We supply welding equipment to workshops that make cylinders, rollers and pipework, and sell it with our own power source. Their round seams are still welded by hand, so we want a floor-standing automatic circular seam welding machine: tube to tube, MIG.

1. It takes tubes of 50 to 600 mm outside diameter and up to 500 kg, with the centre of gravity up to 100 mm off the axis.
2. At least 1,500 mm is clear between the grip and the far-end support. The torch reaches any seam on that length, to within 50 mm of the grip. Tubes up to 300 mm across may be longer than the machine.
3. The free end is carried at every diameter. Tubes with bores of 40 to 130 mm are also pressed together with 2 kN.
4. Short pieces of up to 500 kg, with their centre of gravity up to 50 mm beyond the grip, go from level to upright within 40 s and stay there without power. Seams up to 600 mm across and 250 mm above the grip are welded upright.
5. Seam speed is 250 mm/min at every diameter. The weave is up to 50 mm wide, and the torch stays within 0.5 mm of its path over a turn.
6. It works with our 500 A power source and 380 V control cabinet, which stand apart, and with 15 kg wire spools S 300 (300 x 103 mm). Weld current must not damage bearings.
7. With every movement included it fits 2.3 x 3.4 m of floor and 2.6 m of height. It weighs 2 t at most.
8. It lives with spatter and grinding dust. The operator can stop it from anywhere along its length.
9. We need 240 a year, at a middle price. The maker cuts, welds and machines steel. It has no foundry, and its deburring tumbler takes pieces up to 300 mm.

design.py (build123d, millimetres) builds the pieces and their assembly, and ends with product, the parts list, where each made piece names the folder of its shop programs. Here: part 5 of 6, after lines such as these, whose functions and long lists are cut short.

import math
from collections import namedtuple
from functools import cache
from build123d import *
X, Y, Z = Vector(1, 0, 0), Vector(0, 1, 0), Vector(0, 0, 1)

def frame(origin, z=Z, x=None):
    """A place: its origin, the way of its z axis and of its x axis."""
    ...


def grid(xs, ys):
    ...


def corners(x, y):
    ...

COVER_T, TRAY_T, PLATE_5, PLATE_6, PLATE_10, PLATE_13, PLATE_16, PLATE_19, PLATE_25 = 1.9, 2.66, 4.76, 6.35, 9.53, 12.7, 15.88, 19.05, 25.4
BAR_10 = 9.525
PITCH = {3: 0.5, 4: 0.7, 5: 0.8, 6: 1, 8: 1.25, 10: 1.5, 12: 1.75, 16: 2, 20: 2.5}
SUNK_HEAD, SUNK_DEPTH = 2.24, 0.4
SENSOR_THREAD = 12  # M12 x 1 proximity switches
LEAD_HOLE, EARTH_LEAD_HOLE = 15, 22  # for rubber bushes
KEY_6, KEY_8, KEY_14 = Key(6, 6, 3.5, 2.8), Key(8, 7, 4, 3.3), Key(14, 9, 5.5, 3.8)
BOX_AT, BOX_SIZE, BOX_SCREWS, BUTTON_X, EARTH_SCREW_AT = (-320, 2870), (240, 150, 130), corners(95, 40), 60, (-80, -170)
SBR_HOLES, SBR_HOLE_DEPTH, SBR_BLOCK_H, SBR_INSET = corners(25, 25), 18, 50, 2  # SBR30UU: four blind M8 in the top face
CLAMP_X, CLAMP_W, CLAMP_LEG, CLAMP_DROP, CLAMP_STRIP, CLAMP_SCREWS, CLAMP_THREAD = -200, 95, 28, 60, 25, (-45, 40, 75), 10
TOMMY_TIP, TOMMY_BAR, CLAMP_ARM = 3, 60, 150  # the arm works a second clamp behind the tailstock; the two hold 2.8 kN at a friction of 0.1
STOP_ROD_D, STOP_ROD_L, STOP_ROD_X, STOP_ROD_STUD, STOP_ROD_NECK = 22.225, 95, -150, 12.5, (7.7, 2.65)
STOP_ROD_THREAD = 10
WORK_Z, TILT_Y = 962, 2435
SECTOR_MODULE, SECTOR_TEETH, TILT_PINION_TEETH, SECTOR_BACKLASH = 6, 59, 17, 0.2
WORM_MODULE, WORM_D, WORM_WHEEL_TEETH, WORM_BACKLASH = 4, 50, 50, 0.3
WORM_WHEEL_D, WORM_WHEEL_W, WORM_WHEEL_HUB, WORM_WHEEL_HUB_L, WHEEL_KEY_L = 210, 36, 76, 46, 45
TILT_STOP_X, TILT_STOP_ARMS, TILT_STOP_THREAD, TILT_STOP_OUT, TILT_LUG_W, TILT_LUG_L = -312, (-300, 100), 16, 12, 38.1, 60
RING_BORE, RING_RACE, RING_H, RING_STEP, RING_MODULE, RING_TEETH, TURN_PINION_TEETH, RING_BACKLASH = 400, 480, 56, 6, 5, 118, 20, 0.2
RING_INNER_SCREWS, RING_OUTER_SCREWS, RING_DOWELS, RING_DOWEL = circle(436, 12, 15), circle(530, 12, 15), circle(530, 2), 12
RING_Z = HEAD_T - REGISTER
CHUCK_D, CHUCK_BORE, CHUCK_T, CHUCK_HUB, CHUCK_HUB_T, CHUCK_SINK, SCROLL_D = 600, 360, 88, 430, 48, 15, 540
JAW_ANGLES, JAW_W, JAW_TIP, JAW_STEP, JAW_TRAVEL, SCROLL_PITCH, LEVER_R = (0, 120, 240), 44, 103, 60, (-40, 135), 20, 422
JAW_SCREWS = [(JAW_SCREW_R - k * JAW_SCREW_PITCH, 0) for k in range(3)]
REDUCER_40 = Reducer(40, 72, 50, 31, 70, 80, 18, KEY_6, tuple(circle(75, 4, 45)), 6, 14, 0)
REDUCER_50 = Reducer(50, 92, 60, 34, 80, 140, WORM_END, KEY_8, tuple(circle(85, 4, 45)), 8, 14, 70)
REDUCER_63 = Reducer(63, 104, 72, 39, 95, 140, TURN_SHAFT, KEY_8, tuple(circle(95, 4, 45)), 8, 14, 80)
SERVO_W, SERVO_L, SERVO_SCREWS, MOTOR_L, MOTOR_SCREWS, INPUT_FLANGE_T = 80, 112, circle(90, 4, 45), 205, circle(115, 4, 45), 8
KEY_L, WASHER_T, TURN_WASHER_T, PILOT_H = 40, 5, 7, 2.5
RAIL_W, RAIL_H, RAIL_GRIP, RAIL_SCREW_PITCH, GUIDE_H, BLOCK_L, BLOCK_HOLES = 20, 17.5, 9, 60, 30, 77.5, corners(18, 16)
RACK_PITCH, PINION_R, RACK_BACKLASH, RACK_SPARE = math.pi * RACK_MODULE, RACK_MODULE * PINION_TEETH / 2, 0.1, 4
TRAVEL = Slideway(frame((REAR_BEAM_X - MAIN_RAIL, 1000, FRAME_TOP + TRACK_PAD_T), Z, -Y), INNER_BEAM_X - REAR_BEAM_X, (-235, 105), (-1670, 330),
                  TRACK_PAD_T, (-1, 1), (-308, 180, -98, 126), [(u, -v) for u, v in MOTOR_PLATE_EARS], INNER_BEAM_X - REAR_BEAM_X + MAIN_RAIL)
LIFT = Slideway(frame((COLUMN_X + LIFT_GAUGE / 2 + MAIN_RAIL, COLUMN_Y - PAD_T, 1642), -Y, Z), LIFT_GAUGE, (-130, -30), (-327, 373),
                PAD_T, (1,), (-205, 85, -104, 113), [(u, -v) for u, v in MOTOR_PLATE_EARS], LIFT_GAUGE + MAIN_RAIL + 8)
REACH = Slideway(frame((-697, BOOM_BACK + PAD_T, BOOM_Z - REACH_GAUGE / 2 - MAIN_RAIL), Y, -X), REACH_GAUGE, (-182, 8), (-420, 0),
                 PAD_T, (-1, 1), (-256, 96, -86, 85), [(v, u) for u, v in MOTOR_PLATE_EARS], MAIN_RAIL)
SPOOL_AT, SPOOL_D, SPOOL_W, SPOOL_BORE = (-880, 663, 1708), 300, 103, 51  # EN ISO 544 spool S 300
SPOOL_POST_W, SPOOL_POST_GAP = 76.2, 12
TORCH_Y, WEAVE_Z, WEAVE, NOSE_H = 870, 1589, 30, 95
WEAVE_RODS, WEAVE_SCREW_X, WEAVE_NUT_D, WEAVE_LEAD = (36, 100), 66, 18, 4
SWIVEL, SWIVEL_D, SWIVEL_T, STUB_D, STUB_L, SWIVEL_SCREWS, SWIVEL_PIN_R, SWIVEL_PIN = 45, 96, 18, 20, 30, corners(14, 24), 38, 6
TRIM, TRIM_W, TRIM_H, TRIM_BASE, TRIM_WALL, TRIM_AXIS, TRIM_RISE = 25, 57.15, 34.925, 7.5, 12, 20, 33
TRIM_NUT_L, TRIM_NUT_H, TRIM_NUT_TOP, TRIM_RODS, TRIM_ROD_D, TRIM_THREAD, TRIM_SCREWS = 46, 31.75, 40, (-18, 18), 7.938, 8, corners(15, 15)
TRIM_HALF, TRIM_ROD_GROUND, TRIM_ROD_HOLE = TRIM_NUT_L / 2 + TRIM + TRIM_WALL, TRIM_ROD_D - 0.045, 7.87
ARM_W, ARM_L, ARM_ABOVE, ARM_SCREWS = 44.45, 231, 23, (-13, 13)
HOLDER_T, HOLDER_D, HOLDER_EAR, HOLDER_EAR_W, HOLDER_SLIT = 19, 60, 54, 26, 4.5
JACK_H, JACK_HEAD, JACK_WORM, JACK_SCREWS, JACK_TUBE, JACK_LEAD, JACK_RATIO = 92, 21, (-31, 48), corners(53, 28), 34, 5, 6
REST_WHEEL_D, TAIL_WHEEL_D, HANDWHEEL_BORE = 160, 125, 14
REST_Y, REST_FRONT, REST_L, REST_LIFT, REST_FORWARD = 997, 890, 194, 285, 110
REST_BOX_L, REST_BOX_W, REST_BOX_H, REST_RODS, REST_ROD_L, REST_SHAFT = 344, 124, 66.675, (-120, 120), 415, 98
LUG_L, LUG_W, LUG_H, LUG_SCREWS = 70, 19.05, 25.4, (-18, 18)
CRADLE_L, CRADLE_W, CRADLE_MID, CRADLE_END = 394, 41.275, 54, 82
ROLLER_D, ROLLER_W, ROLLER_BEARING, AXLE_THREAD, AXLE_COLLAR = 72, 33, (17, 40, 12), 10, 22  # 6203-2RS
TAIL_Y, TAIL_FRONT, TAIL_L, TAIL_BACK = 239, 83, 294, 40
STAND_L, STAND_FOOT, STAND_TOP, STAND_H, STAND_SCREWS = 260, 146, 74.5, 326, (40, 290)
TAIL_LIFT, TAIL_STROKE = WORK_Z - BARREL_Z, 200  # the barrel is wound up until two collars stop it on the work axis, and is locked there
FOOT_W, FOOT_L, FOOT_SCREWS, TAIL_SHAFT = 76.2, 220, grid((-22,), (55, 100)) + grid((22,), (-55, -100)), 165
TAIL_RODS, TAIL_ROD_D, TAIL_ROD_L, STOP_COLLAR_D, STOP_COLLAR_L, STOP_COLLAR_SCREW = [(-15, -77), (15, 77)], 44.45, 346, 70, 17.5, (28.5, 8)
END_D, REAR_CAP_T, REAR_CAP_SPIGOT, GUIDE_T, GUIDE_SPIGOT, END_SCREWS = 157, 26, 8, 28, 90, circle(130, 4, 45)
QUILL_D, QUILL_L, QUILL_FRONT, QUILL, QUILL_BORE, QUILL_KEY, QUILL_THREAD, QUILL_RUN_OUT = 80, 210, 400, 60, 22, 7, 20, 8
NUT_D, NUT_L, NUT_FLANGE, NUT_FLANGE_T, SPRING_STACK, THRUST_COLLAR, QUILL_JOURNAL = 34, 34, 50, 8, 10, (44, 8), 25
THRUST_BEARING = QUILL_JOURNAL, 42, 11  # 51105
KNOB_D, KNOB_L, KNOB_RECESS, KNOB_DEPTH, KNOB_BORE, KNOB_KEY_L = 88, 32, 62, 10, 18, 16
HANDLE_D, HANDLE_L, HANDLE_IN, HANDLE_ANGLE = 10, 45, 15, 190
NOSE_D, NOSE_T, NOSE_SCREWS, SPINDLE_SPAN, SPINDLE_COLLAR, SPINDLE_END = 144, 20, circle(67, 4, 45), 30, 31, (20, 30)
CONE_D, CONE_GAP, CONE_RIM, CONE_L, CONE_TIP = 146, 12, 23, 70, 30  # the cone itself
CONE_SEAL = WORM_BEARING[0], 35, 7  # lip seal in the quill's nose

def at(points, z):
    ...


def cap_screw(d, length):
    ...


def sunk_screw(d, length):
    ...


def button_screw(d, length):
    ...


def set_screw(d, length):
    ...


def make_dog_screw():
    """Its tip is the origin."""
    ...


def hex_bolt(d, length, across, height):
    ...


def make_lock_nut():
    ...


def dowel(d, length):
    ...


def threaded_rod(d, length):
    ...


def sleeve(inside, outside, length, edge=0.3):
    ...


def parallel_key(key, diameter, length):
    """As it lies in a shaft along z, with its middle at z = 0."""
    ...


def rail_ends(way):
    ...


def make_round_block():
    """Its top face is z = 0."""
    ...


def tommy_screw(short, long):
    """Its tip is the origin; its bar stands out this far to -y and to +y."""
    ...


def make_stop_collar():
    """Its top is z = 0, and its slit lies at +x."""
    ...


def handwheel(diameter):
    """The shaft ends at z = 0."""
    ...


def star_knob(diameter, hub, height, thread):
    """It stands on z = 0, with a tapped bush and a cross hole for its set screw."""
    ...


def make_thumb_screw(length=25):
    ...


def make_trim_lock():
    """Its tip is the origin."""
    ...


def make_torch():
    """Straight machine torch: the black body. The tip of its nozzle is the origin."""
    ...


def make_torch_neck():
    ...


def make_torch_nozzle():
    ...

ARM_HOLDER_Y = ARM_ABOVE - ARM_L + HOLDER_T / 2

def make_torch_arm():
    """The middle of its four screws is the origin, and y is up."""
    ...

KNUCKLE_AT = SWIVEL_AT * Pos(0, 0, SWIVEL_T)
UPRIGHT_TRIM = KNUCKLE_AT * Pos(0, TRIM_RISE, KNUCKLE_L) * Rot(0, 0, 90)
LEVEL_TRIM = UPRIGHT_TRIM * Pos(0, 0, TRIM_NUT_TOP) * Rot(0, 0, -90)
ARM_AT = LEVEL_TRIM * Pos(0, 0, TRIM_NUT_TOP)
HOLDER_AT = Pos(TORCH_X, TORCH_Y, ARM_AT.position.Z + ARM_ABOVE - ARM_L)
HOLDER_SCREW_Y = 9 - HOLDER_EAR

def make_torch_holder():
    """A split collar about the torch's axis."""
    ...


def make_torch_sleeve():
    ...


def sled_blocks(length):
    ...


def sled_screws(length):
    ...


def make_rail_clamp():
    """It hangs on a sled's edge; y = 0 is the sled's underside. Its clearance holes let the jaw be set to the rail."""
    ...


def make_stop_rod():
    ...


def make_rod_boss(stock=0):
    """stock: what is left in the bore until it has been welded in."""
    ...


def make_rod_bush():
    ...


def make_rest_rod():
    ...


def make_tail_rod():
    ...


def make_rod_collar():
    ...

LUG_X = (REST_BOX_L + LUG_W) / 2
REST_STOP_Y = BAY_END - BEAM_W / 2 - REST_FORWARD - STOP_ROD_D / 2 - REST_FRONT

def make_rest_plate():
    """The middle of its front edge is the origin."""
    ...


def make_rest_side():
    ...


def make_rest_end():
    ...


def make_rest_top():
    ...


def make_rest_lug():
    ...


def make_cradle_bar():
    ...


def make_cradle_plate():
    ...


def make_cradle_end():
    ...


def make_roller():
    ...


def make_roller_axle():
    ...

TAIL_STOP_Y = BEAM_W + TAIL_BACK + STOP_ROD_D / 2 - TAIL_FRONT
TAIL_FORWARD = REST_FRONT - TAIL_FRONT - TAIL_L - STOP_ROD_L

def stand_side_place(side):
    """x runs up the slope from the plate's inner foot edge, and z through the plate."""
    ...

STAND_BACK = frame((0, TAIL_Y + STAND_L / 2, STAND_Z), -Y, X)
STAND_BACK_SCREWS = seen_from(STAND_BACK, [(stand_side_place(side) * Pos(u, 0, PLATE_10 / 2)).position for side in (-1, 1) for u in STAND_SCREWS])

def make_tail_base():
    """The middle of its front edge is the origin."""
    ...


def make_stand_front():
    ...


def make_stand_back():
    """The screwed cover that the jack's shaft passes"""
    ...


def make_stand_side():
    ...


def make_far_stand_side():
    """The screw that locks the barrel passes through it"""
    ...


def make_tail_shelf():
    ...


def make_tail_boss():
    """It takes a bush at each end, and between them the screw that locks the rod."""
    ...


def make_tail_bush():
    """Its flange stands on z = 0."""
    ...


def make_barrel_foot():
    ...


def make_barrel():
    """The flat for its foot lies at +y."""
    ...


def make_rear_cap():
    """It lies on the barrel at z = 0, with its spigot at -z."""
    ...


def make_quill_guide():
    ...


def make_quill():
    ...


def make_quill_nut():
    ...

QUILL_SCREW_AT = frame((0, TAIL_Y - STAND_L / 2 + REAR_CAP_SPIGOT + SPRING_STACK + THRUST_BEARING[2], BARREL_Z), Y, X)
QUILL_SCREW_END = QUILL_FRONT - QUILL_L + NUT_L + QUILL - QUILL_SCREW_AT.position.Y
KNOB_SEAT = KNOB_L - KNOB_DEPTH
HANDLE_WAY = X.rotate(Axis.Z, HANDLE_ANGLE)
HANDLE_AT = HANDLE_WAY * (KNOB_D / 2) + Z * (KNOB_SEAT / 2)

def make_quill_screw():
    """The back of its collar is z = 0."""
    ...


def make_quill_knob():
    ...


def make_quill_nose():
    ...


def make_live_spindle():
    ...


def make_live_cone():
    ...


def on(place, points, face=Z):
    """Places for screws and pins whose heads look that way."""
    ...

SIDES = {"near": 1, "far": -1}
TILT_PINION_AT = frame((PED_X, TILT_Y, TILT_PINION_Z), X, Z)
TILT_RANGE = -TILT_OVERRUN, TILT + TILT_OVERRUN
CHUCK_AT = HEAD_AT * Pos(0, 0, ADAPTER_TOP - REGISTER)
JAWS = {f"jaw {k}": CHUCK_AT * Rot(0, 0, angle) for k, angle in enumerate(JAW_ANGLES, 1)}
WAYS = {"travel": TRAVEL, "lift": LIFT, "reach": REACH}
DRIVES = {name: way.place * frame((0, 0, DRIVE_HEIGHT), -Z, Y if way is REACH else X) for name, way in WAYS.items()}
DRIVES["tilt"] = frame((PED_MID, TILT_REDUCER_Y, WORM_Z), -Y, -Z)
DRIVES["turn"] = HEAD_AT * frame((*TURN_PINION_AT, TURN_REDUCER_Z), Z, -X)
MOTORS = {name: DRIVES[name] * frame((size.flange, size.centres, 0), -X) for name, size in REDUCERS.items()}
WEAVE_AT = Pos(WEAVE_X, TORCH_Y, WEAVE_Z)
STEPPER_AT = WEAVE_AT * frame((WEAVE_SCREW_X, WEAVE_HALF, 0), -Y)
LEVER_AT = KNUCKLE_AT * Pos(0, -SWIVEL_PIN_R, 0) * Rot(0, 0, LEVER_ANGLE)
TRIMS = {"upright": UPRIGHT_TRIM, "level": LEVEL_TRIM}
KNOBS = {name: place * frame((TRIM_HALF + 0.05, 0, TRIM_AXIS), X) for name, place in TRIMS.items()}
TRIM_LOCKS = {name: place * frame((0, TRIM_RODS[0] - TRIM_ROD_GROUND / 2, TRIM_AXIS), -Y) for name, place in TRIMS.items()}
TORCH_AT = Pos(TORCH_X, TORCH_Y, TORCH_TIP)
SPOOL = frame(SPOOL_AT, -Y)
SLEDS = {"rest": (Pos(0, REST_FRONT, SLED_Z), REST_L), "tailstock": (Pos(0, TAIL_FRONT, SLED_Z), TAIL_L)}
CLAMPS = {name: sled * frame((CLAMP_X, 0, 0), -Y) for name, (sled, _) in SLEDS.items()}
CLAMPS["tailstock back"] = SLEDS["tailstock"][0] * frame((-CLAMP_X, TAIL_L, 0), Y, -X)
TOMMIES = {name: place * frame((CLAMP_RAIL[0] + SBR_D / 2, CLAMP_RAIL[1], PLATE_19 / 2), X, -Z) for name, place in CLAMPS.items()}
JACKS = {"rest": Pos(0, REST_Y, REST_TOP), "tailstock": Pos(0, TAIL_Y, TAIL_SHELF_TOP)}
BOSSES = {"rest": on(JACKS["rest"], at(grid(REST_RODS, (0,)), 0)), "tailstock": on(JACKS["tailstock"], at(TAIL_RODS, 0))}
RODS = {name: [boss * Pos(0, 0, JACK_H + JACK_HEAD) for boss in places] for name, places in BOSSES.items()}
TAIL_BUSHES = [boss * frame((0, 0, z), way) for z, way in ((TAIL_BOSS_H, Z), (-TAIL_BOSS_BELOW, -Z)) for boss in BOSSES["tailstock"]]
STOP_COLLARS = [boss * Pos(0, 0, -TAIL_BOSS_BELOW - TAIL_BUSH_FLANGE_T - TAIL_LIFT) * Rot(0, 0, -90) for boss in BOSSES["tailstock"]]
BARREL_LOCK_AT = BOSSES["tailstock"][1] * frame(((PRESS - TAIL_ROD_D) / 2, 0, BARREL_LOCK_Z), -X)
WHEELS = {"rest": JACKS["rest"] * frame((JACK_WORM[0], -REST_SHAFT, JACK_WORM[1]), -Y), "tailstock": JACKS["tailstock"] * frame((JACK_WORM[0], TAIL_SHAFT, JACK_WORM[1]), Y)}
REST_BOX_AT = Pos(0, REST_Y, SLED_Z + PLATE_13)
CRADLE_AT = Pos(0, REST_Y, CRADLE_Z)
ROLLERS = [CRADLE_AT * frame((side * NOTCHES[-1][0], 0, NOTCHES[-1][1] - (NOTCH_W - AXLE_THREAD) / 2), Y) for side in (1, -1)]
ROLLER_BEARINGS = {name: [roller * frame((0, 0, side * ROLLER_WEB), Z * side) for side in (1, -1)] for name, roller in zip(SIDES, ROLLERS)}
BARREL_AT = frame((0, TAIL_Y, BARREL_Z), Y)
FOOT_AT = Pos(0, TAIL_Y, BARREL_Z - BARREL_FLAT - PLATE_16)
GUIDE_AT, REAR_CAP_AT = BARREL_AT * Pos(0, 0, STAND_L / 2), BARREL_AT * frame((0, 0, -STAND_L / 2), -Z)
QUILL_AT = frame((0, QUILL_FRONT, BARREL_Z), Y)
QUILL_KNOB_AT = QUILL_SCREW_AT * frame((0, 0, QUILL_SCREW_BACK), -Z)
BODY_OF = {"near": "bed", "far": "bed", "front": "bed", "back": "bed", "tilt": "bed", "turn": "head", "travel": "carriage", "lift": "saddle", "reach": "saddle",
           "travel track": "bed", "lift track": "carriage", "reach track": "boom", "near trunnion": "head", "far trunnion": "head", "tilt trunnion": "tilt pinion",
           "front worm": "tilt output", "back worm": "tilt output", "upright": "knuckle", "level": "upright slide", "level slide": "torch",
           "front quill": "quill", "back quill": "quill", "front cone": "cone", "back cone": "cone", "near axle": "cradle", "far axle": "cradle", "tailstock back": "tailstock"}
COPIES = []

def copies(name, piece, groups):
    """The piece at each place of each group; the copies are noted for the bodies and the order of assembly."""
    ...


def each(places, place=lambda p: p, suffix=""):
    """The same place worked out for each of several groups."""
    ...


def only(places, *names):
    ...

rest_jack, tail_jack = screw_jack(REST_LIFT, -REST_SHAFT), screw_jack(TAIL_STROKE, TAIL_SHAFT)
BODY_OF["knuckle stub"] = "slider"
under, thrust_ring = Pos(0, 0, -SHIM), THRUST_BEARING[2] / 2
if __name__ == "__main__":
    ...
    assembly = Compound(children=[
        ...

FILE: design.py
        *copies("Trim lock", make_trim_lock(), each(TRIM_LOCKS, suffix="lock")),  # Trim lock
        *copies("Trim spindle", threaded_rod(TRIM_THREAD, 150), each(KNOBS, lambda p: p * Pos(0, 0, 19), "knob")),  # Trim spindle
        *copies("Trim lock nut", make_lock_nut(), each(KNOBS, lambda p: p * frame((0, 0, -2 * TRIM_HALF - 0.1), -Z), "knob")),  # Trim lock nut
        *copies("Upright knob", star_knob(64, 26, 42, TRIM_THREAD), {"upright knob": KNOBS["upright"]}),  # Upright knob
        *copies("Level knob", star_knob(44, 26, 26, TRIM_THREAD), {"level knob": KNOBS["level"]}),  # Level knob
        *copies("Knob set screw", set_screw(4, 8), each(KNOBS, lambda p: on(p, [(TRIM_THREAD / 2 + 8, 0, 6)], X), "knob")),  # Knob set screw
        *copies("Torch arm", make_torch_arm(), {"torch": ARM_AT}),  # Torch arm
        *copies("Arm screw", sunk_screw(5, 20), {"torch": on(ARM_AT, at(TRIM_SCREWS, PLATE_13))}),  # Arm screw
        *copies("Torch holder", make_torch_holder(), {"torch": HOLDER_AT}),  # Torch holder
        *copies("Holder screw", sunk_screw(5, 20), {"torch": on(ARM_AT, at(grid(ARM_SCREWS, (ARM_HOLDER_Y,)), 0), -Z)}),  # Holder screw
        *copies("Torch sleeve", make_torch_sleeve(), {"torch": HOLDER_AT * Rot(0, 0, -90)}),  # Torch sleeve
        *copies("Thumb screw", make_thumb_screw(), {"torch": on(HOLDER_AT, [(-HOLDER_EAR_W / 2, HOLDER_SCREW_Y, HOLDER_T / 2)], -X)}),  # Thumb screw
        *copies("Torch", make_torch(), {"torch": TORCH_AT}),  # Torch
        *copies("Torch neck", make_torch_neck(), {"torch": TORCH_AT}),  # Torch neck
        *copies("Torch nozzle", make_torch_nozzle(), {"torch": TORCH_AT}),  # Torch nozzle

        *copies("Round block", make_round_block(), each(SLEDS, lambda s: on(s[0], at(sled_blocks(s[1]), 0)))),  # Round block
        *copies("Round block screw", sunk_screw(8, 25), {"rest": on(SLEDS["rest"][0], at(sled_screws(REST_L), PLATE_13))}),  # Round block screw
        *copies("Tail block screw", sunk_screw(8, 30), {"tailstock": on(SLEDS["tailstock"][0], at(sled_screws(TAIL_L), PLATE_16))}),  # Tail block screw
        *copies("Rail clamp", make_rail_clamp(), CLAMPS),  # Rail clamp
        *copies("Clamp screw", cap_screw(6, 30), each(CLAMPS, lambda p: on(p, at(grid(CLAMP_SCREWS, (PLATE_13 / 2,)), PLATE_19)))),  # Clamp screw
        *copies("Tommy screw", tommy_screw(TOMMY_BAR / 2, TOMMY_BAR / 2), {**each(only(TOMMIES, *SLEDS), suffix="clamp"), "barrel lock": BARREL_LOCK_AT}),  # Tommy screw
        *copies("Clamp lever", tommy_screw(12, CLAMP_ARM), {"tailstock back clamp": TOMMIES["tailstock back"]}),  # Clamp lever
        *copies("Stop rod", make_stop_rod(), {"rest": on(SLEDS["rest"][0], [(STOP_ROD_X, REST_STOP_Y, 0)], -Z),
                                              "tailstock": on(SLEDS["tailstock"][0], [(STOP_ROD_X, TAIL_STOP_Y, 0)], -Z) + on(SLEDS["tailstock"][0], [(0, TAIL_L, PLATE_16 / 2)], Y)}),  # Stop rod
        *copies("Rod boss", make_rod_boss(), only(BOSSES, "rest")),  # Rod boss
        *copies("Rod bush", make_rod_bush(), only(BOSSES, "rest")),  # Rod bush
        *copies("Rest rod", make_rest_rod(), {"cradle": RODS["rest"]}),  # Rest rod
        *copies("Tail rod", make_tail_rod(), {"barrel": RODS["tailstock"]}),  # Tail rod
        *copies("Rod collar", make_rod_collar(), {"cradle": RODS["rest"]}),  # Rod collar
        *copies("Tail boss", make_tail_boss(), only(BOSSES, "tailstock")),  # Tail boss
        *copies("Tail bush", make_tail_bush(), {"tailstock": TAIL_BUSHES}),  # Tail bush
        *copies("Stop collar", make_stop_collar(), {"barrel": STOP_COLLARS}),  # Stop collar
        *copies("Collar screw", cap_screw(6, 20), {"barrel": [collar * frame((*STOP_COLLAR_SCREW, -STOP_COLLAR_L / 2), Y) for collar in STOP_COLLARS]}),  # Collar screw
        *copies("Cradle screw", button_screw(10, 25), {"cradle": on(CRADLE_AT, at(grid((*REST_RODS, 0), (0,)), PLATE_13))}),  # Cradle screw
        *copies("Rod screw", cap_screw(10, 20), {"barrel": on(FOOT_AT, at([*TAIL_RODS, (0, 0)], PLATE_16 - 10 - SUNK_DEPTH))}),  # Rod screw
        *copies("Rest jack", rest_jack[0], only(JACKS, "rest")),  # Rest jack
        *copies("Rest jack screw", rest_jack[1], {"cradle": JACKS["rest"]}),  # Rest jack screw
        *copies("Rest jack worm", rest_jack[2], {"rest wheel": JACKS["rest"]}),  # Rest jack worm
        *copies("Tail jack", tail_jack[0], only(JACKS, "tailstock")),  # Tail jack
        *copies("Tail jack screw", tail_jack[1], {"barrel": JACKS["tailstock"]}),  # Tail jack screw
        *copies("Tail jack worm", tail_jack[2], {"tailstock wheel": JACKS["tailstock"]}),  # Tail jack worm
        *copies("Jack bolt", cap_screw(8, 25), each(JACKS, lambda p: on(p, at(JACK_SCREWS, 12)))),  # Jack bolt
        *copies("Rest handwheel", handwheel(REST_WHEEL_D), {"rest wheel": WHEELS["rest"]}),  # Rest handwheel
        *copies("Tail handwheel", handwheel(TAIL_WHEEL_D), {"tailstock wheel": WHEELS["tailstock"]}),  # Tail handwheel
        *copies("Wheel set screw", set_screw(6, 10), each(WHEELS, lambda p: on(p, [(0, HANDWHEEL_BORE / 2 + 10, -19)], Y), "wheel")),  # Wheel set screw

        *copies("Rest plate", make_rest_plate(), {"rest": SLEDS["rest"][0]}),  # Rest plate
        *copies("Rest side", make_rest_side(), {"rest": [REST_BOX_AT * Pos(0, side * (REST_BOX_W - BAR_10) / 2, 0) for side in (1, -1)]}),  # Rest side
        *copies("Rest end", make_rest_end(), {"rest": [REST_BOX_AT * Pos(side * (REST_BOX_L - BAR_10) / 2, 0, 0) * Rot(0, 0, 90) for side in (1, -1)]}),  # Rest end
        *copies("Rest top", make_rest_top(), {"rest": REST_BOX_AT * Pos(0, 0, REST_BOX_H)}),  # Rest top
        *copies("Rest lug", make_rest_lug(), {"rest": [REST_BOX_AT * Pos(side * LUG_X, 0, 0) for side in (1, -1)]}),  # Rest lug
        *copies("Lug screw", cap_screw(8, 35), {"rest": on(REST_BOX_AT, at(grid((LUG_X, -LUG_X), LUG_SCREWS), LUG_H))}),  # Lug screw
        *copies("Cradle bar", make_cradle_bar(), {"cradle": CRADLE_AT}),  # Cradle bar
        *copies("Cradle plate", make_cradle_plate(), {"cradle": [CRADLE_AT * frame((0, y, 0), -Y) for y in (CRADLE_W / 2 + PLATE_6, -CRADLE_W / 2)]}),  # Cradle plate
        *copies("Cradle end", make_cradle_end(), {"cradle": [CRADLE_AT * Pos(side * (CRADLE_L - PLATE_6) / 2, 0, PLATE_13) for side in (1, -1)]}),  # Cradle end
        *copies("Roller", make_roller(), {"near roller": ROLLERS[0], "far roller": ROLLERS[1]}),  # Roller
        *copies("Roller axle", make_roller_axle(), {"near axle": ROLLERS[0], "far axle": ROLLERS[1]}),  # Roller axle
        *copies("Roller bearing inner", sleeve(ROLLER_BEARING[0], 24.4, ROLLER_BEARING[2]), each(ROLLER_BEARINGS, suffix="axle")),  # Roller bearing inner
        *copies("Roller bearing outer", sleeve(24.5, *ROLLER_BEARING[1:]), each(ROLLER_BEARINGS, suffix="roller")),  # Roller bearing outer
        *copies("Axle bolt", hex_bolt(AXLE_THREAD, 20, 16, 6.4), {"cradle": [roller * frame((0, 0, side * (CRADLE_W / 2 + PLATE_6)), Z * side) for roller in ROLLERS for side in (1, -1)]}),  # Axle bolt

        *copies("Tail base", make_tail_base(), {"tailstock": SLEDS["tailstock"][0]}),  # Tail base
        *copies("Stand front", make_stand_front(), {"tailstock": STAND_BACK * Pos(0, 0, STAND_L - PLATE_10)}),  # Stand front
        *copies("Stand side", make_stand_side(), {"tailstock": stand_side_place(1)}),  # Stand side
        *copies("Far stand side", make_far_stand_side(), {"tailstock": stand_side_place(-1)}),  # Far stand side
        *copies("Stand back", make_stand_back(), {"tailstock": STAND_BACK}),  # Stand back
        *copies("Stand screw", cap_screw(5, 20), {"tailstock": on(STAND_BACK, at(STAND_BACK_SCREWS, 0), -Z)}),  # Stand screw
        *copies("Tail shelf", make_tail_shelf(), {"tailstock": JACKS["tailstock"] * Pos(0, 0, -PLATE_13)}),  # Tail shelf
        *copies("Barrel foot", make_barrel_foot(), {"barrel": FOOT_AT}),  # Barrel foot
        *copies("Barrel screw", cap_screw(8, 30), {"barrel": on(FOOT_AT, at(FOOT_SCREWS, 0), -Z)}),  # Barrel screw
        *copies("Barrel", make_barrel(), {"barrel": BARREL_AT}),  # Barrel
        *copies("Rear cap", make_rear_cap(), {"barrel": REAR_CAP_AT}),  # Rear cap
        *copies("Quill guide", make_quill_guide(), {"barrel": GUIDE_AT}),  # Quill guide
        *copies("Guide screw", sunk_screw(6, 40), {"barrel": on(GUIDE_AT, at(END_SCREWS, GUIDE_T))}),  # Guide screw
        *copies("Rear cap screw", sunk_screw(6, 40), {"barrel": on(REAR_CAP_AT, at(END_SCREWS, REAR_CAP_T))}),  # Rear cap screw
        *copies("Quill key", make_dog_screw(), {"barrel": on(GUIDE_AT, [(4 - QUILL_D / 2, 0, GUIDE_T / 2)], -X)}),  # Quill key
        *copies("Quill", make_quill(), {"quill": QUILL_AT}),  # Quill
        *copies("Quill nut", make_quill_nut(), {"quill": QUILL_AT * Pos(0, 0, -QUILL_L)}),  # Quill nut
        *copies("Quill screw", make_quill_screw(), {"quill screw": QUILL_SCREW_AT}),  # Quill screw
        *copies("Thrust bearing shaft ring", sleeve(*THRUST_BEARING[:2], thrust_ring), {"quill screw": QUILL_SCREW_AT * Pos(0, 0, -thrust_ring)}),  # Thrust bearing shaft ring
        *copies("Thrust bearing housing ring", sleeve(QUILL_JOURNAL + 1, THRUST_BEARING[1], thrust_ring), {"barrel": QUILL_SCREW_AT * Pos(0, 0, -THRUST_BEARING[2])}),  # Thrust bearing housing ring
        *copies("Disc springs", sleeve(QUILL_JOURNAL + 0.4, 50, SPRING_STACK), {"barrel": QUILL_SCREW_AT * Pos(0, 0, -THRUST_BEARING[2] - SPRING_STACK)}),  # Disc springs
        *copies("Knob key", parallel_key(KEY_6, KNOB_BORE, KNOB_KEY_L), {"quill screw": QUILL_KNOB_AT * Pos(0, 0, KNOB_SEAT / 2)}),  # Knob key
        *copies("Quill knob", make_quill_knob(), {"quill screw": QUILL_KNOB_AT}),  # Quill knob
        *copies("Knob handle", dowel(HANDLE_D, HANDLE_L), {"quill screw": QUILL_KNOB_AT * frame(HANDLE_AT - HANDLE_WAY * HANDLE_IN, HANDLE_WAY, Z)}),  # Knob handle
        *copies("Quill nose", make_quill_nose(), {"quill": QUILL_AT}),  # Quill nose
        *copies("Cone seal", sleeve(CONE_SEAL[0] + 0.1, *CONE_SEAL[1:]), {"quill": QUILL_AT * Pos(0, 0, NOSE_T - CONE_SEAL[2])}),  # Cone seal
        *copies("Nose screw", sunk_screw(5, 30), {"quill": on(QUILL_AT, at(NOSE_SCREWS, NOSE_T))}),  # Nose screw
        *copies("Live spindle", make_live_spindle(), {"cone": QUILL_AT}),  # Live spindle
        *copies("Live cone", make_live_cone(), {"cone": QUILL_AT * Pos(0, 0, NOSE_T + CONE_GAP)}),  # Live cone
    ])

    # ------------------------------------------------------------ pieces

    BLUE, VIOLET, SKY, LILAC, YELLOW = "#2b33a6 paint", "#4d4da8 paint", "#6670b8 paint", "#8582c4 paint", "#a8a800 paint"
    S235, C45, ALU, BRIGHT, BLACK = "mild steel S235", "steel C45", "aluminium 6061-T6", "steel", "blackened steel"
    MADE = [
        (S235, BLUE, "Long beam, Beam cap, Cross beam, Track tie, Bay beam, Leg, Foot plate, Tray arm, Pedestal seat, Travel pad, Travel rack pad, Carriage"),
        (S235, "#1a2088 paint", "Near deck strip, Far deck strip, Deck, Head deck"),
        (S235, "#4348b4 paint", "Column, Column cap, Column stop, Lift pad, Lift rack pad, End stop"),
        (S235, VIOLET, "Near pedestal plate, Far pedestal plate, Near front wall, Far front wall, Near back wall, Far back wall, Near top wall, Far top wall, Slant wall, "
                       "Pedestal base, Bridge, Tilt lug, Pedestal cover, Head plate, Head cheek, Head rim, Tail base, Stand front, Stand side, Far stand side, Stand back, Tail shelf, Tail boss, Barrel foot, Barrel, Rest plate"),
        (S235, SKY, "Boom, Nose plate, Reach pad, Reach rack pad"),
        (S235, "#12708c paint", "Saddle, Saddle rib, Boom slide, Motor plate"),
        (S235, LILAC, "Rest side, Rest end, Rest top, Rest lug, Rod boss, Cradle bar, Cradle plate, Cradle end"),
        (S235, YELLOW, "Pinion guard, Cable tray, Chain tray, Head face, Head apron, Shelf, Shelf gusset, Shelf strip, Spool post"),
        (S235, "#3c3c3c paint", "Chain bracket"),
        (S235, BLACK, "Chuck adapter, Cap ledge, Turn spacer"),
        (S235, "zinc steel", "Rail clamp, Grease shield, Tilt washer, Turn washer, Shaft washer"),
        (C45, "zinc steel", "Stop rod, Rod collar"),
        (C45, "#e8e8e4 paint", "Worm cap"),
        (C45, "nickel", "Quill knob, Quill nose, Live cone"),
        (C45, BLACK, "Trunnion housing, Worm cartridge, Lift rack, Reach rack, Rack pinion, Turn pinion, Roller axle"),
        (C45, BRIGHT, "Travel rack, Trunnion, Turn shaft, Roller, Quill, Quill screw, Live spindle"),
        ("alloy steel 42CrMo4", BRIGHT, "Tilt worm, Tilt pinion, Tilt sector"),
        ("hardened shaft steel", BRIGHT, "Rest rod, Tail rod, Weave rod, Trim rod"),
        ("cast iron", BLACK, "Rear cap, Quill guide"),
        ("phosphor bronze", "bronze", "Quill nut"),
        ("brass C360", "brass", "Rod bush, Tail bush"),
        ("brass C360", "nickel", "Trim nut"),
        ("copper", "copper", "Earth ring"),
        (ALU, "#74787c anodised aluminium", "Weave body, Weave lid, Weave slider, Grease cap, Swivel knuckle, Torch holder"),
        (ALU, "#2c2c2e anodised aluminium", "Trim body"),
        (ALU, "aluminium", "Torch arm"),
        (ALU, "#2e8b3d anodised aluminium", "Swivel ring"),
        ("phenolic laminate", "#26201c plastic", "Brush post, Feeder insulator, Torch sleeve"),
    ]
    pieces = {c.piece: {"bought": c.standard} for c in COPIES if c.standard}
    for material, finish, names in MADE:
        for name in names.split(", "):
            pieces[name] = {"folder": name.lower().replace(" ", "_"), "material": material, "finish": finish}

    for name in ("Turn shaft screw", "Shaft screw", "Tilt shaft screw"):
        pieces[name]["bought"] += " with locking patch"
    pieces["Tail block screw"]["finish"] = VIOLET  # touched up with the base's paint

    def tapped(points, d, depth, face=Z, pitch=None):
        return [{"male": False, "d": d, "pitch": pitch or PITCH[d], "from": list(p), "to": list(Vector(p) - face * depth)} for p in points]

    def threaded(d, z0, z1, pitch=None):
        return [{"male": True, "d": d, "pitch": pitch or PITCH[d], "from": [0, 0, z0], "to": [0, 0, z1]}]

    def buy(sold_as, *parts):
        """Each part of a unit: its name, finish, material, grams and threads."""
        for name, finish, material, grams, *threads in parts:
            pieces[name] = {"bought": sold_as, "finish": finish, "material": material, "grams": grams, **({"threads": threads[0]} if threads else {})}

    def reducer_threads(size):
        screws, thread = (SERVO_SCREWS, 5) if size is REDUCER_40 else (MOTOR_SCREWS, 8)
        faces = [t for way in (1, -1) for t in tapped(at(size.screws, way * size.width / 2), size.thread, 14, Z * way)]
        return faces + tapped([(size.flange, size.centres + y, z) for y, z in screws], thread, INPUT_FLANGE_T, X)

    def rail_grams(way):
        return round(2.2 * (rail_ends(way)[1] - rail_ends(way)[0]))

    GREY, DARK = "#8c8c8a paint", "#3a3a3c paint"
    buy("supported round rail SBR30, 1185 long", ("Round rail", BRIGHT, "steel", 8800))
    buy("open linear ball block SBR30UU with wipers", ("Round block", "aluminium", "aluminium", 630, tapped(at(SBR_HOLES, 0), 8, SBR_HOLE_DEPTH)))
    for name, way in WAYS.items():
        buy(f"profile rail HGR20, {rail_ends(way)[1] - rail_ends(way)[0]:.0f} long", (f"{name.title()} rail", "#3a3f8c paint" if way is not REACH else BRIGHT, "steel", rail_grams(way)))
    buy("profile rail block HGH20CA with wipers", ("Guide block", BRIGHT, "steel", 300, tapped(at(BLOCK_HOLES, GUIDE_H), 5, 7)))
    buy("rubber buffer 12 x 10 with M4 stud", ("Buffer", "black rubber", "rubber", 3, threaded(4, 0, -6)))
    buy("inductive proximity switch M12 x 1, 24 V, 4 mm, with lock nut", ("Limit switch", "nickel", "brass", 25, threaded(SENSOR_THREAD, 0, 0.2 - PLATE_16, 1)))
    buy("inductive proximity switch M12 x 1, long barrel, 24 V, with lock nut", ("Index switch", "nickel", "brass", 32, threaded(SENSOR_THREAD, 0, 2 - RING_Z - RING_STEP, 1)))
    buy("passive sensor distributor M8, 24 V", ("Sensor hub", "black plastic", "PA6", 45))
    buy("worm reducer NMRV040, 100:1", ("Travel reducer", "#20246e paint", "aluminium", 1500, reducer_threads(REDUCER_40)), ("Saddle reducer", "#3f86b8 paint", "aluminium", 1500, reducer_threads(REDUCER_40)),
        ("Reducer wheel", BRIGHT, "bronze", 550), ("Reducer worm", BRIGHT, "steel", 250))
    buy("worm reducer NMRV050, 10:1", ("Tilt reducer", "#55565a paint", "aluminium", 2300, reducer_threads(REDUCER_50)), ("Tilt reducer wheel", BRIGHT, "bronze", 850), ("Tilt reducer worm", BRIGHT, "steel", 350))
    buy("throated worm wheel of aluminium bronze, module 4, 50 teeth, single start, right hand, bore 50 with two keyways", ("Worm wheel", "bronze", "bronze", 6000))
    buy("worm reducer NMRV063, 100:1", ("Turn reducer", "#55565a paint", "aluminium", 4200, reducer_threads(REDUCER_63)), ("Turn reducer wheel", BRIGHT, "bronze", 1500), ("Turn reducer worm", BRIGHT, "steel", 500))
    buy("AC servo motor, frame 80, 380 V 400 W, 1.27 N m, with encoder and 24 V brake", ("Travel servo", "#4348b4 paint", "aluminium", 1700), ("Saddle servo", "#4c4c4e paint", "aluminium", 1700), ("Servo rotor", BRIGHT, "steel", 600))
    buy("three-phase brake motor with absolute encoder, frame 71, 380 V 550 W, 1400 rpm", ("Tilt motor", DARK, "aluminium", 6500), ("Tilt motor cowl", "#e6e4de paint", "steel", 400), ("Tilt motor rotor", BRIGHT, "steel", 2600))
    buy("three-phase inverter motor with encoder, frame 71, 380 V 550 W, 1400 rpm", ("Turn motor", DARK, "aluminium", 6000), ("Turn motor cowl", "#e6e4de paint", "steel", 400), ("Turn motor rotor", BRIGHT, "steel", 2600))
    buy("sealed spherical roller bearing BS2-2210-2RS, 50 x 90 x 28", ("Trunnion bearing inner", BRIGHT, "steel", 360), ("Trunnion bearing outer", BRIGHT, "steel", 340))
    buy("sealed ball bearing 6010-2RS, 50 x 80 x 16", ("Bridge bearing inner", BRIGHT, "steel", 130), ("Bridge bearing outer", BRIGHT, "steel", 140))
    buy("taper roller bearing 30205", ("Taper bearing cone", BRIGHT, "steel", 100), ("Taper bearing cup", BRIGHT, "steel", 50))
    buy("toothed lock washer DIN 6798 A 6.4", ("Lock washer", "zinc steel", "spring steel", 0.3))
    buy("angled ring cable lug M6, 6 mm2", ("Earth lug", "nickel", "copper", 5))
    buy("shim ring DIN 988 50 x 62 x 0.5", ("Trunnion shim", BRIGHT, "steel", 4))
    buy("support ring DIN 988 S 50 x 62 x 3", ("Support ring", BRIGHT, "steel", 25))
    buy("shim ring DIN 988 25 x 35 x 0.5", ("Bearing shim", BRIGHT, "steel", 2))
    buy(f"rubber cable bush for a {LEAD_HOLE} hole", ("Lead bush", "black rubber", "rubber", 1))
    buy(f"rubber cable bush for a {EARTH_LEAD_HOLE} hole", ("Earth lead bush", "black rubber", "rubber", 4))
    buy("rubber-lined P-clip for a 12 mm lead, with M5 hole", ("Lead clip", "zinc steel", "steel", 15))
    buy("sealed ball bearing 6203-2RS, 17 x 40 x 12", ("Roller bearing inner", BRIGHT, "steel", 20), ("Roller bearing outer", BRIGHT, "steel", 45))
    buy("shaft lip seal with dust lip DIN 3760 AS 25 x 35 x 7", ("Cone seal", "black rubber", "rubber", 8))
    buy("sealed four-point slewing ring bearing, 400 bore, 118 teeth of module 5", ("Slewing ring", "#7c8098 paint", "steel", 20500, tapped(at(RING_INNER_SCREWS, 0), 12, 24, -Z)),
        ("Slewing gear", BLACK, "steel", 33500, tapped(at(RING_OUTER_SCREWS, RING_H), 12, 26)))
    buy("earth brush 250 A, copper-graphite, in its spring holder", ("Brush holder", "brass", "brass", 320), ("Earth brush", "#5a3a2c paint", "copper", 200))
    buy("three-jaw welding chuck 600, lever scroll and rack-toothed jaws", ("Chuck body", "#f2f2f0 paint", "cast iron", 64000), ("Chuck scroll", "#e2e2e0 paint", "steel", 14000),
        ("Chuck lever", "#f2f2f0 paint", "steel", 420), ("Chuck jaw", "#e2e2e0 paint", "steel", 2200, tapped(at(JAW_SCREWS, CHUCK_T), 12, 22)))
    buy("stepped top jaw with tenon, for the 600 chuck", ("Top jaw", "#e2e2e0 paint", "steel", 2400))
    for name, stroke in (("Rest", REST_LIFT), ("Tail", TAIL_STROKE)):
        buy(f"worm gearbox screw jack 10 kN, 6:1, self-locking lead screw Tr22x5, stroke {stroke}", (f"{name} jack", "#2f62a8 paint", "cast iron", 3600),
            (f"{name} jack screw", BLACK, "steel", 1200, tapped([(0, 0, JACK_H + JACK_HEAD)], 10, 20)), (f"{name} jack worm", BRIGHT, "steel", 450))
    for name, diameter, grams in (("Rest", REST_WHEEL_D, 480), ("Tail", TAIL_WHEEL_D, 350)):
        buy(f"spoked handwheel {diameter}, bore 14 with keyway", (f"{name} handwheel", GREY, "aluminium", grams, tapped([(0, 17, -19)], 6, 10, Y)))
    buy("tommy screw M10 x 125 with brass tip", ("Tommy screw", "zinc steel", "steel", 150, threaded(CLAMP_THREAD, TOMMY_TIP, 128)))
    buy(f"clamping screw M10 x 125 with brass tip and a lever of {CLAMP_ARM}", ("Clamp lever", "zinc steel", "steel", 215, threaded(CLAMP_THREAD, TOMMY_TIP, 128)))
    buy("clamping lever M8 with brass tip", ("Swivel lever", DARK, "zinc", 80, threaded(8, 2, 22)))
    buy("star knob screw M6 x 25", ("Thumb screw", "black plastic", "PA6", 18, threaded(6, 0, -25)))
    buy("knurled thumb screw M5 x 12 with brass tip", ("Trim lock", BLACK, "steel", 16, threaded(5, 1, 12)))
    buy("clamping collar, one piece, 1 3/4 in bore", ("Stop collar", BLACK, "steel", 300, tapped([(STOP_COLLAR_SCREW[0], -1, -STOP_COLLAR_L / 2)], 6, 16, Y)))
    for name, diameter, grams in (("Upright", 64, 90), ("Level", 44, 40)):
        buy(f"star knob {diameter} with M8 bush", (f"{name} knob", "black plastic", "PA6", grams, tapped([(0, 0, 0)], TRIM_THREAD, 20, -Z) + tapped([(13, 0, 6)], 4, 9, X)))
    buy("dog point set screw ISO 4028 M10 x 40, with locking patch", ("Quill key", BLACK, "steel", 19, threaded(10, 5, 40)))
    buy("grease nipple DIN 71412 M6", ("Grease nipple", BLACK, "steel", 3, threaded(6, 0, -6)))
    for name, key, length in (("Turn key", KEY_8, KEY_L), ("Worm key", KEY_8, KEY_L), ("Pinion key", KEY_6, KEY_L), ("Knob key", KEY_6, KNOB_KEY_L)):
        buy(f"parallel key DIN 6885 A {key.w}x{key.h}x{length}", (name, BRIGHT, "steel", round(key.w * key.h * length * 0.0075)))
    buy(f"parallel key DIN 6885 B {KEY_14.w}x{KEY_14.h}x{WHEEL_KEY_L}", ("Wheel key", BRIGHT, "steel", 45))
    buy("disc spring stack DIN 2093, 3 x B50, 10.2 free, 4.7 kN at three quarters of its travel", ("Disc springs", BLACK, "spring steel", 69))
    buy("thrust ball bearing 51105", ("Thrust bearing shaft ring", BRIGHT, "steel", 30), ("Thrust bearing housing ring", BRIGHT, "steel", 28))
    buy("linear ball bush LMB8UU with wipers, 12.7 x 22.225 x 31.75", ("Weave bush", BRIGHT, "steel", 42))
    buy("stepper motor NEMA 17, 24 V 2 A, with ball screw 8 x 4 and nut", ("Weave stepper", "#9a9ca0 paint", "steel", 290), ("Ball screw", BRIGHT, "steel", 130), ("Ball nut", BRIGHT, "steel", 45))
    buy("drag chain 96 x 54, bend radius 70, with end links and strain-relief combs", ("Lift chain", "#3e3e3e plastic", "PA6", 1850), ("Lift chain loop", "#3e3e3e plastic", "PA6", 1250))
    buy("drag chain 110 x 56, bend radius 100, with end links and strain-relief combs", ("Reach chain", "#a2a4b4 plastic", "PA6", 900), ("Reach chain loop", "#a2a4b4 plastic", "PA6", 1300))
    buy("spool hub with friction brake", ("Spool spindle", BRIGHT, "steel", 350, tapped([(0, 0, -SPOOL_POST_GAP)], 12, 24, -Z)),
        ("Spool hub", "black plastic", "PA6", 190, threaded(SPOOL_BORE, SPOOL_W, SPOOL_W + 14, 3)))
    buy("spool hub nut", ("Spool nut", "black plastic", "PA6", 30, tapped([(0, 0, 0)], SPOOL_BORE, 15, -Z, 3)))
    buy("wire spool S 300, nearly empty", ("Wire spool", "#aeb0c0 plastic", "PS", 1200))
    buy("four-roll wire feeder, 24 V 80 W", ("Wire feeder", "#1e1e20 paint", "aluminium", 3200))
    buy("straight MIG machine torch, air-cooled, 500 A at 60 %", ("Torch", "black plastic", "PA6", 450), ("Torch neck", "brass", "brass", 300), ("Torch nozzle", "#77726e paint", "copper", 90))
    buy("terminal box IP65 with glands, supply socket 380 V and 24 V, weld sockets and gas coupling", ("Terminal box", BLUE, "steel", 2600, tapped(at(corners(BOX_SIZE[0] / 2 - 7, BOX_SIZE[1] / 2 - 7), BOX_SIZE[2]), 4, 12)),
        ("Terminal strip", "grey plastic", "PA6", 700))
    buy("terminal box lid", ("Box lid", BLUE, "steel", 550))
    buy("emergency stop button 22 mm, two contacts", ("Stop button", "red plastic", "PA6", 60, threaded(22, 0, -12, 1)))
    buy("ring nut M22 x 1", ("Button nut", "black plastic", "PA6", 3, tapped([(0, 0, 5)], 22, 5, Z, 1)))
    buy("hand pendant with emergency stop button, two contacts, magnet back and coiled lead", ("Pendant", "yellow plastic", "PC", 150), ("Pendant button", "red plastic", "PA6", 60))

    bodies = {"bed": []}
    for c in COPIES:
        bodies.setdefault(BODY_OF.get(c.group, c.group), []).append(c.name)

    def of(piece, *groups):
        return [c.name for c in COPIES if c.piece == piece and (not groups or c.group in groups)]

    def one(piece, *groups):
        return of(piece, *groups)[0]

    # ------------------------------------------------------------ joins
    # All welds are MIG, made before the paint. A piece is listed with the neighbours that carry it, and is welded to the others that it meets too
    # Set screws and stop rods go in with medium thread locker; cap screws are of class 12.9.

    def join(kind, first, second):
        """Copy to copy, in step; a single copy, or a shorter list, is shared out evenly."""
        first, second = ([side] if isinstance(side, str) else side for side in (first, second))
        count = max(len(first), len(second))
        return [[first[k * len(first) // count], second[k * len(second) // count], kind] for k in range(count)]

    def weld(*pairs):
        return [j for first, second in pairs for j in join("weld", first, second)]

    def press(*pairs):
        return [j for first, second in pairs for j in join("press", first, second)]

    near_beam, inner_beam, rear_beam = of("Long beam")
    cross, stand_sides = of("Cross beam"), ["Stand side-1", "Far stand side-1"]
    joins = weld((cross, near_beam), (cross, inner_beam), (of("Track tie"), inner_beam), (of("Track tie"), rear_beam), (of("Beam cap"), of("Long beam")),
                 (of("Bay beam"), cross[0]), (of("Bay beam"), cross[1]), (of("Leg")[:6], [near_beam, rear_beam]), (of("Leg")[6:], inner_beam), (of("Foot plate"), of("Leg")),
                 ("Near deck strip-1", [near_beam, "Bay beam-1"]), ("Far deck strip-1", [inner_beam, "Bay beam-2"]), ("Deck-1", [near_beam, inner_beam]), ("Head deck-1", [near_beam, inner_beam]),
                 (of("Pedestal seat"), "Deck-1"), (of("Tray arm"), rear_beam), ("Travel rack pad-1", rear_beam), ("Travel pad-1", inner_beam),
                 ("Bridge-1", ["Near front wall-1", "Near back wall-1"]), (of("Tilt lug"), "Far pedestal plate-1"),
                 (of("Head cheek"), "Head plate-1"), (of("Head rim"), "Head plate-1"), ("Column-1", "Carriage-1"), (["Column cap-1", "Column stop-1", "Lift pad-1", "Lift rack pad-1"], "Column-1"),
                 (of("Saddle rib"), "Saddle-1"), (["Nose plate-1", "Reach pad-1", "Reach rack pad-1"], "Boom-1"), (of("Shelf gusset") + ["Shelf strip-1", "Spool post-1"], "Shelf-1"),
                 (of("Rest side") + of("Rest end") + of("Rod boss"), "Rest top-1"), (of("Rest lug"), of("Rest end")), (of("Cradle plate") + of("Cradle end"), "Cradle bar-1"),
                 (stand_sides + ["Stand front-1"], "Tail base-1"), (stand_sides, "Stand front-1"), (stand_sides + of("Tail boss"), "Tail shelf-1"))
    for side in SIDES:
        walls = [f"{side.title()} {wall} wall-1" for wall in ("front", "back", "top")] + of("Slant wall", side) + of("Pedestal base", side)
        joins += weld((walls, f"{side.title()} pedestal plate-1"))
    joins += press((of("Pedestal dowel"), of("Pedestal seat")), (of("Sector dowel") + of("Trunnion dowel"), of("Head cheek")), ("Tilt pin-1", "Head cheek-2"), (of("Ring dowel"), "Slewing gear-1"), (of("Rib dowel"), of("Saddle rib")),
                   (of("Lead bush"), ["Far back wall-1", "Boom-1"]), (of("Earth lead bush"), "Head plate-1"),
                   (of("Trunnion bearing inner"), of("Trunnion") + ["Tilt pinion-1"]), (of("Trunnion bearing outer"), of("Trunnion housing")), ("Bridge bearing inner-1", "Tilt pinion-1"), ("Bridge bearing outer-1", "Bridge-1"),
                   (of("Taper bearing cone"), ["Tilt worm-1", "Live spindle-1"]), (of("Taper bearing cup"), ["Worm cap-1", "Worm cartridge-1", "Quill-1", "Quill-1"]),
                   (of("Weave bush"), "Weave slider-1"), ("Swivel pin-1", "Swivel knuckle-1"), (of("Trim rod"), of("Trim body")),
                   (of("Rod bush"), of("Rod boss")), (of("Tail bush"), of("Tail boss") * 2), (of("Rod collar"), of("Rest rod")), (of("Roller bearing inner"), of("Roller axle")), (of("Roller bearing outer"), of("Roller")),
                   ("Quill nut-1", "Quill-1"), ("Knob handle-1", "Quill knob-1"), ("Live cone-1", "Live spindle-1"), ("Cone seal-1", "Quill nose-1"))
    joins += join("clamp", "Torch sleeve-1", ["Torch holder-1", "Torch-1"]) + join("clamp", of("Stop collar"), of("Tail rod")) + join("magnet", "Pendant-1", "Near back wall-1")
    pieces["Quill nut"]["threads"] = tapped([(0, 0, NUT_L - 2)], QUILL_THREAD, NUT_L - 2 + NUT_FLANGE_T)
    pieces["Tilt lug"]["threads"] = tapped([(0, 0, TILT_STOP_OUT + TILT_LUG_W)], TILT_STOP_THREAD, TILT_LUG_W)
    pieces["Quill screw"]["threads"] = threaded(QUILL_THREAD, THRUST_COLLAR[1] + QUILL_RUN_OUT, QUILL_SCREW_END)
    pieces["Trim nut"]["threads"] = tapped([(TRIM_NUT_L / 2, 0, TRIM_AXIS)], TRIM_THREAD, TRIM_NUT_L, X)
    pieces["Stop rod"]["threads"] = threaded(STOP_ROD_THREAD, -STOP_ROD_STUD, -STOP_ROD_NECK[1])
    pieces["Rest plate"]["threads"] = tapped([(STOP_ROD_X, REST_STOP_Y, 0)], STOP_ROD_THREAD, PLATE_13, -Z)
    pieces["Tail base"]["threads"] = tapped([(STOP_ROD_X, TAIL_STOP_Y, 0)], STOP_ROD_THREAD, STOP_ROD_STUD, -Z) + tapped([(0, TAIL_L, PLATE_16 / 2)], STOP_ROD_THREAD, STOP_ROD_STUD, Y)

    # ------------------------------------------------------------ joints

    def z_of(place):
        return [round(v, 6) for v in place.z_axis.direction]

    def hinge(name, parent, child, place, **more):
        return {"name": name, "type": "hinge", "on": parent, "moves": child, "at": list(place.position), "axis": z_of(place), **more}

    def slide(name, parent, child, place, way, span, **more):
        return {"name": name, "type": "slide", "on": parent, "moves": child, "at": list(place.position), "axis": list(way), "range": list(span), **more}

    def clamp(name, parent, place, thread, turn=180):
        return {**hinge(name, parent, name, place, range=[0, turn]), "type": "screw", "pitch": PITCH[thread]}

    def couple(follower, driver, ratio, first, second, **more):
        return {"follows": follower, "drive": driver, "ratio": ratio, "between": [first, second], **more}

    def stop(joint, value, first, second):
        return {"joint": joint, "at": value, "between": [first, second]}

    TRAVEL_RANGE, JAW_WAYS = (-TRAVEL.stroke[1], -TRAVEL.stroke[0]), [place.x_axis.direction for place in JAWS.values()]
    joints = [
        hinge("tilt", "bed", "head", frame((0, TILT_Y, WORK_Z), -X), range=list(TILT_RANGE)),
        hinge("tilt pinion", "bed", "tilt pinion", TILT_PINION_AT),
        hinge("turn", "head", "chuck", CHUCK_AT),
        slide("travel", "bed", "carriage", TRAVEL.place, Y, TRAVEL_RANGE, after={"lift": 200}),  # the torch is raised to pass over the head
        slide("lift", "carriage", "saddle", LIFT.place, Z, LIFT.stroke),
        slide("reach", "saddle", "boom", REACH.place, X, REACH.stroke),
        slide("weave", "boom", "slider", WEAVE_AT, Y, (-WEAVE, WEAVE)),
        hinge("weave rotor", "boom", "weave rotor", STEPPER_AT),
        clamp("swivel lever", "knuckle", LEVER_AT, 8, 90),
        hinge("swivel", "slider", "knuckle", KNUCKLE_AT, range=[-SWIVEL, SWIVEL], after={"swivel lever": 90}, holds_by=["Swivel lever-1", "Swivel ring-1"]),
        hinge("upright knob", "knuckle", "upright knob", KNOBS["upright"], after={"upright lock": 180}, holds_by=["Trim spindle-1", "Trim nut-1"]),
        slide("upright trim", "knuckle", "upright slide", UPRIGHT_TRIM, Z, (-TRIM, TRIM), after={"upright lock": 180}),
        clamp("upright lock", "upright slide", TRIM_LOCKS["upright"], 5),
        hinge("level knob", "upright slide", "level knob", KNOBS["level"], after={"level lock": 180}),
        slide("level trim", "upright slide", "torch", LEVEL_TRIM, Y, (-TRIM, TRIM), after={"level lock": 180}),
        clamp("level lock", "torch", TRIM_LOCKS["level"], 5),
        hinge("spool", "boom", "spool", SPOOL, holds_by=["Spool hub-1", "Spool spindle-1"]),
        hinge("scroll", "chuck", "scroll", CHUCK_AT, holds_by=["Chuck scroll-1", "Chuck body-1"]),
        *[slide(f"jaw {k}", "chuck", f"jaw {k}", CHUCK_AT, way, JAW_TRAVEL) for k, way in enumerate(JAW_WAYS, 1)],
        slide("rest", "bed", "rest", SLEDS["rest"][0], Y, (-TAIL_FORWARD, REST_FORWARD), after={"rest clamp": 180}, holds_by=[one("Tommy screw", "rest clamp"), "Round rail-2"]),
        slide("tailstock", "bed", "tailstock", SLEDS["tailstock"][0], Y, (-TAIL_BACK, TAIL_FORWARD), after={"tailstock clamp": 180, "tailstock back clamp": 180},
              holds_by=["Clamp lever-1", "Round rail-1"]),
        *[clamp(f"{name} clamp", BODY_OF.get(name, name), place, CLAMP_THREAD) for name, place in TOMMIES.items()],
        clamp("barrel lock", "tailstock", BARREL_LOCK_AT, CLAMP_THREAD),
        *[hinge(f"{name} wheel", name, f"{name} wheel", WHEELS[name], range=[0, 360 * stroke * JACK_RATIO / JACK_LEAD], holds_by=[f"{title} jack worm-1", f"{title} jack-1"], **locked)
          for name, title, stroke, locked in (("rest", "Rest", REST_LIFT, {}), ("tailstock", "Tail", TAIL_LIFT, {"after": {"barrel lock": 180}}))],
        slide("rest lift", "rest", "cradle", JACKS["rest"], Z, (0, REST_LIFT), holds_by=["Rest jack screw-1", "Rest jack-1"]),
        slide("barrel lift", "tailstock", "barrel", JACKS["tailstock"], Z, (0, TAIL_LIFT), after={"barrel lock": 180}, holds_by=["Tail jack screw-1", "Tail jack-1"]),
        *[hinge(f"{side} roller", "cradle", f"{side} roller", place) for side, place in zip(SIDES, ROLLERS)],  # in the outer notches; unbolted, they go into the others
        hinge("quill screw", "barrel", "quill screw", QUILL_SCREW_AT, range=[-360 * QUILL / PITCH[QUILL_THREAD], 0]),
        slide("quill", "barrel", "quill", QUILL_AT, Y, (0, QUILL)),
        hinge("cone", "quill", "cone", QUILL_AT),
    ]
    RATIOS = {**dict.fromkeys(WAYS, 100), "tilt": 10, "turn": 100}
    couples = [
        couple("tilt pinion", "tilt", SECTOR_TEETH / TILT_PINION_TEETH, "Tilt pinion-1", "Tilt sector-1"),
        couple("tilt output", "tilt pinion", -WORM_WHEEL_TEETH, "Tilt worm-1", "Worm wheel-1"),
        couple("turn output", "turn", -RING_TEETH / TURN_PINION_TEETH, "Turn pinion-1", "Slewing gear-1"),
        *[couple(f"{name} output", name, sense * math.degrees(1 / PINION_R), one("Rack pinion", f"{name} output"), f"{name.title()} rack-1") for name, sense in zip(WAYS, (-1, 1, 1))],
        couple("weave rotor", "weave", 360 / WEAVE_LEAD, "Ball screw-1", "Ball nut-1", unit=True),
        *[couple(f"{name} trim", f"{name} knob", -PITCH[TRIM_THREAD] / 360, one("Trim nut", f"{name} slide"), one("Trim spindle", f"{name} knob")) for name in TRIMS],
        *[couple(f"jaw {k}", "scroll", SCROLL_PITCH / 360, jaw, "Chuck scroll-1", unit=True) for k, jaw in enumerate(of("Chuck jaw"), 1)],
        couple("rest lift", "rest wheel", JACK_LEAD / JACK_RATIO / 360, "Rest jack screw-1", "Rest jack worm-1", unit=True),
        couple("barrel lift", "tailstock wheel", JACK_LEAD / JACK_RATIO / 360, "Tail jack screw-1", "Tail jack worm-1", unit=True),
        couple("quill", "quill screw", -PITCH[QUILL_THREAD] / 360, "Quill nut-1", "Quill screw-1"),
    ]
    for name, ratio in RATIOS.items():
        body, prefix = BODY_OF[name], "Reducer" if name in WAYS else f"{name.title()} reducer"
        joints += [hinge(f"{name} output", body, f"{name} output", DRIVES[name]), hinge(f"{name} rotor", body, f"{name} rotor", MOTORS[name])]
        couples.append(couple(f"{name} rotor", f"{name} output", ratio, one(f"{prefix} worm", f"{name} rotor"), one(f"{prefix} wheel", f"{name} output"), unit=True))

    block_of, buffer_of = (lambda name, k: of("Guide block", name)[k]), (lambda name, k: of("Buffer", f"{name} track")[k])
    stops = [
        *[stop("tilt", end, "Head plate-1", screw) for end, screw in zip(TILT_RANGE, of("Tilt stop screw"))],  # met only if the encoder and the switch have both failed
        stop("travel", TRAVEL_RANGE[0], block_of("travel", -1), buffer_of("travel", -1)), stop("travel", TRAVEL_RANGE[1], block_of("travel", 0), buffer_of("travel", 0)),
        stop("lift", LIFT.stroke[0], block_of("lift", 0), of("Buffer", "carriage")[1]), stop("lift", LIFT.stroke[1], block_of("lift", -1), buffer_of("lift", -1)),
        stop("reach", REACH.stroke[0], block_of("reach", 0), buffer_of("reach", 0)), stop("reach", REACH.stroke[1], block_of("reach", -1), buffer_of("reach", -1)),
        *[stop("weave", side * WEAVE, "Weave slider-1", "Weave body-1") for side in (-1, 1)],
        *[stop("swivel", side * SWIVEL, "Swivel pin-1", "Swivel ring-1") for side in (-1, 1)],
        *[stop(f"{name} trim", side * TRIM, one("Trim nut", f"{name} slide"), one("Trim body", name)) for name in TRIMS for side in (-1, 1)],
        stop("rest", -TAIL_FORWARD, "Rest plate-1", "Stop rod-3"), stop("rest", REST_FORWARD, "Stop rod-1", cross[1]),
        stop("tailstock", -TAIL_BACK, "Stop rod-2", cross[0]), stop("tailstock", TAIL_FORWARD, "Stop rod-3", "Rest plate-1"),
        *[stop("rest lift", end, "Rest jack screw-1", "Rest jack-1") for end in (0, REST_LIFT)],
        stop("barrel lift", 0, "Tail jack screw-1", "Tail jack-1"), stop("barrel lift", TAIL_LIFT, "Stop collar-1", "Tail bush-3"),
        *[stop("quill", end, "Quill-1", "Quill key-1") for end in (0, QUILL)],
    ]

    # Ratings at the joints: tilt 3.75 N m x 10 x 0.86 x 50 x 0.42 x 3.47 x 0.96, turn 118 N m x 5.9 x 0.95, slides 29 N m (35 at the lift's speed) on a 20 mm radius
    drives = [
        {"joint": "tilt", "by": ["Tilt motor-1", "Tilt motor rotor-1"], "rated": 2250, "peak": 3300, "speed": 3.5, "brake": True},
        {"joint": "turn", "by": ["Turn motor-1", "Turn motor rotor-1"], "rated": 650, "peak": 950, "speed": 12},
        {"joint": "travel", "by": ["Travel servo-1", "Servo rotor-1"], "rated": 1450, "peak": 2800, "speed": 33, "brake": True},
        {"joint": "lift", "by": ["Saddle servo-1", "Servo rotor-2"], "rated": 1750, "peak": 2800, "speed": 10, "brake": True},
        {"joint": "reach", "by": ["Saddle servo-2", "Servo rotor-3"], "rated": 1450, "peak": 2800, "speed": 18, "brake": True},
        {"joint": "weave", "by": ["Weave stepper-1", "Ball screw-1"], "rated": 150, "peak": 400, "speed": 80},
    ]

    # ------------------------------------------------------------ order of assembly

    def put(names, way, travel):
        return [{"put": [names] if isinstance(names, str) else names, "from": [round(v, 6) for v in way], "travel": travel}]

    def carried(name, *moves):
        """A way in round a corner: its moves, from its place outward."""
        return [{"put": [name], "path": [[round(v, 6) for v in move] for move in moves]}]

    def singly(names, way, travel):
        return [step for name in names for step in put(name, way, travel)]

    def axially(piece, *groups, travel=60, sense=1):
        """Each copy goes in along its own axis; those that point the same way share a step."""
        ways = {}
        for c in COPIES:
            if c.piece == piece and (not groups or c.group in groups):
                ways.setdefault(tuple(z_of(c.place)), []).append(c.name)
        return [step for way, names in ways.items() for step in put(names, Vector(way) * sense, travel)]

    def start(*names):
        return [{"put": list(names)}]

    def group(name, *steps):
        return [{"group": name, "steps": [step for some in steps for step in some]}]

    def axes(place):
        return place.x_axis.direction, place.y_axis.direction, place.z_axis.direction

    def pedestal(side):
        name, out = side.title(), X * SIDES[side]
        walls = of("Pedestal base", side) + [f"{name} front wall-1", f"{name} back wall-1", one("Slant wall", side), f"{name} top wall-1"]
        fittings = (put("Bridge-1", out, 60) + tilt_gearing() if side == "near"
                    else put(of("Tilt lug"), X, 30) + axially("Limit switch", side) + axially("Lead bush", side, travel=20) + axially("Drain screw", travel=20))
        return group(f"{side} pedestal", start(f"{name} pedestal plate-1"), singly(walls, out, 120), fittings)

    def tilt_gearing():
        """The worm goes in first; the wheel is lifted into mesh behind the bridge, and the pinion's shaft is pushed through it from the head's side."""
        worm = (put("Tilt worm-1", Y, 300) + axially("Bearing shim", "front worm", travel=50) + put(of("Taper bearing cone", "front worm") + of("Taper bearing cup", "front"), -Y, 50)
                + put("Worm cap-1", -Y, 50) + axially("Worm cap screw") + put("Cap ledge-1", -Y, 30) + axially("Ledge screw")
                + put(of("Taper bearing cone", "back worm") + of("Taper bearing cup", "back"), Y, 180) + put("Worm key-1", -Z, 20))
        drive = (group("tilt drive", start("Tilt reducer-1", "Tilt reducer wheel-1", "Tilt reducer worm-1"), put("Worm cartridge-1", -Y, 30), axially("Tilt reducer screw", travel=80), motor("tilt"))
                 + put("@tilt drive", Y, 180) + [step for screw in of("Cartridge screw") for step in carried(screw, -Y * 27, X * 120)])
        shaft = group("tilt shaft", start("Tilt pinion-1"), put(of("Trunnion bearing inner", "tilt trunnion") + of("Trunnion bearing outer", "tilt"), X, 110), put("Support ring-1", X, 80),
                      put("Wheel key-1", Z, 20), put("Wheel key-2", -Z, 20))
        return (worm + drive + carried(one("Trunnion housing", "tilt"), X * 18, -Z * 140, X * 120) + axially("Housing screw", "tilt", travel=120) + carried("Worm wheel-1", -Z * 180, X * 120)
                + shaft + put("@tilt shaft", -X, 130) + put("Support ring-2", X, 40) + put(["Bridge bearing inner-1", "Bridge bearing outer-1"], X, 40) + axially("Tilt washer") + axially("Tilt shaft screw"))

    def earth_point(name):
        return [step for piece in ("Lock washer", "Earth lug", "Bonding screw") for step in put(of(piece, name), Z, 25)]

    def trunnion_bearing(side):
        """The bearing is pressed into its housing on the bench; a sleeve through the housing's bore then drives its inner ring onto the trunnion."""
        out, rings = X * SIDES[side], of("Trunnion bearing inner", f"{side} trunnion") + of("Trunnion bearing outer", side)
        return group(f"{side} bearing", start(one("Trunnion housing", side)), put(rings, -out, 40)) + put(f"@{side} bearing", out, 150) + axially("Housing screw", side, travel=120)
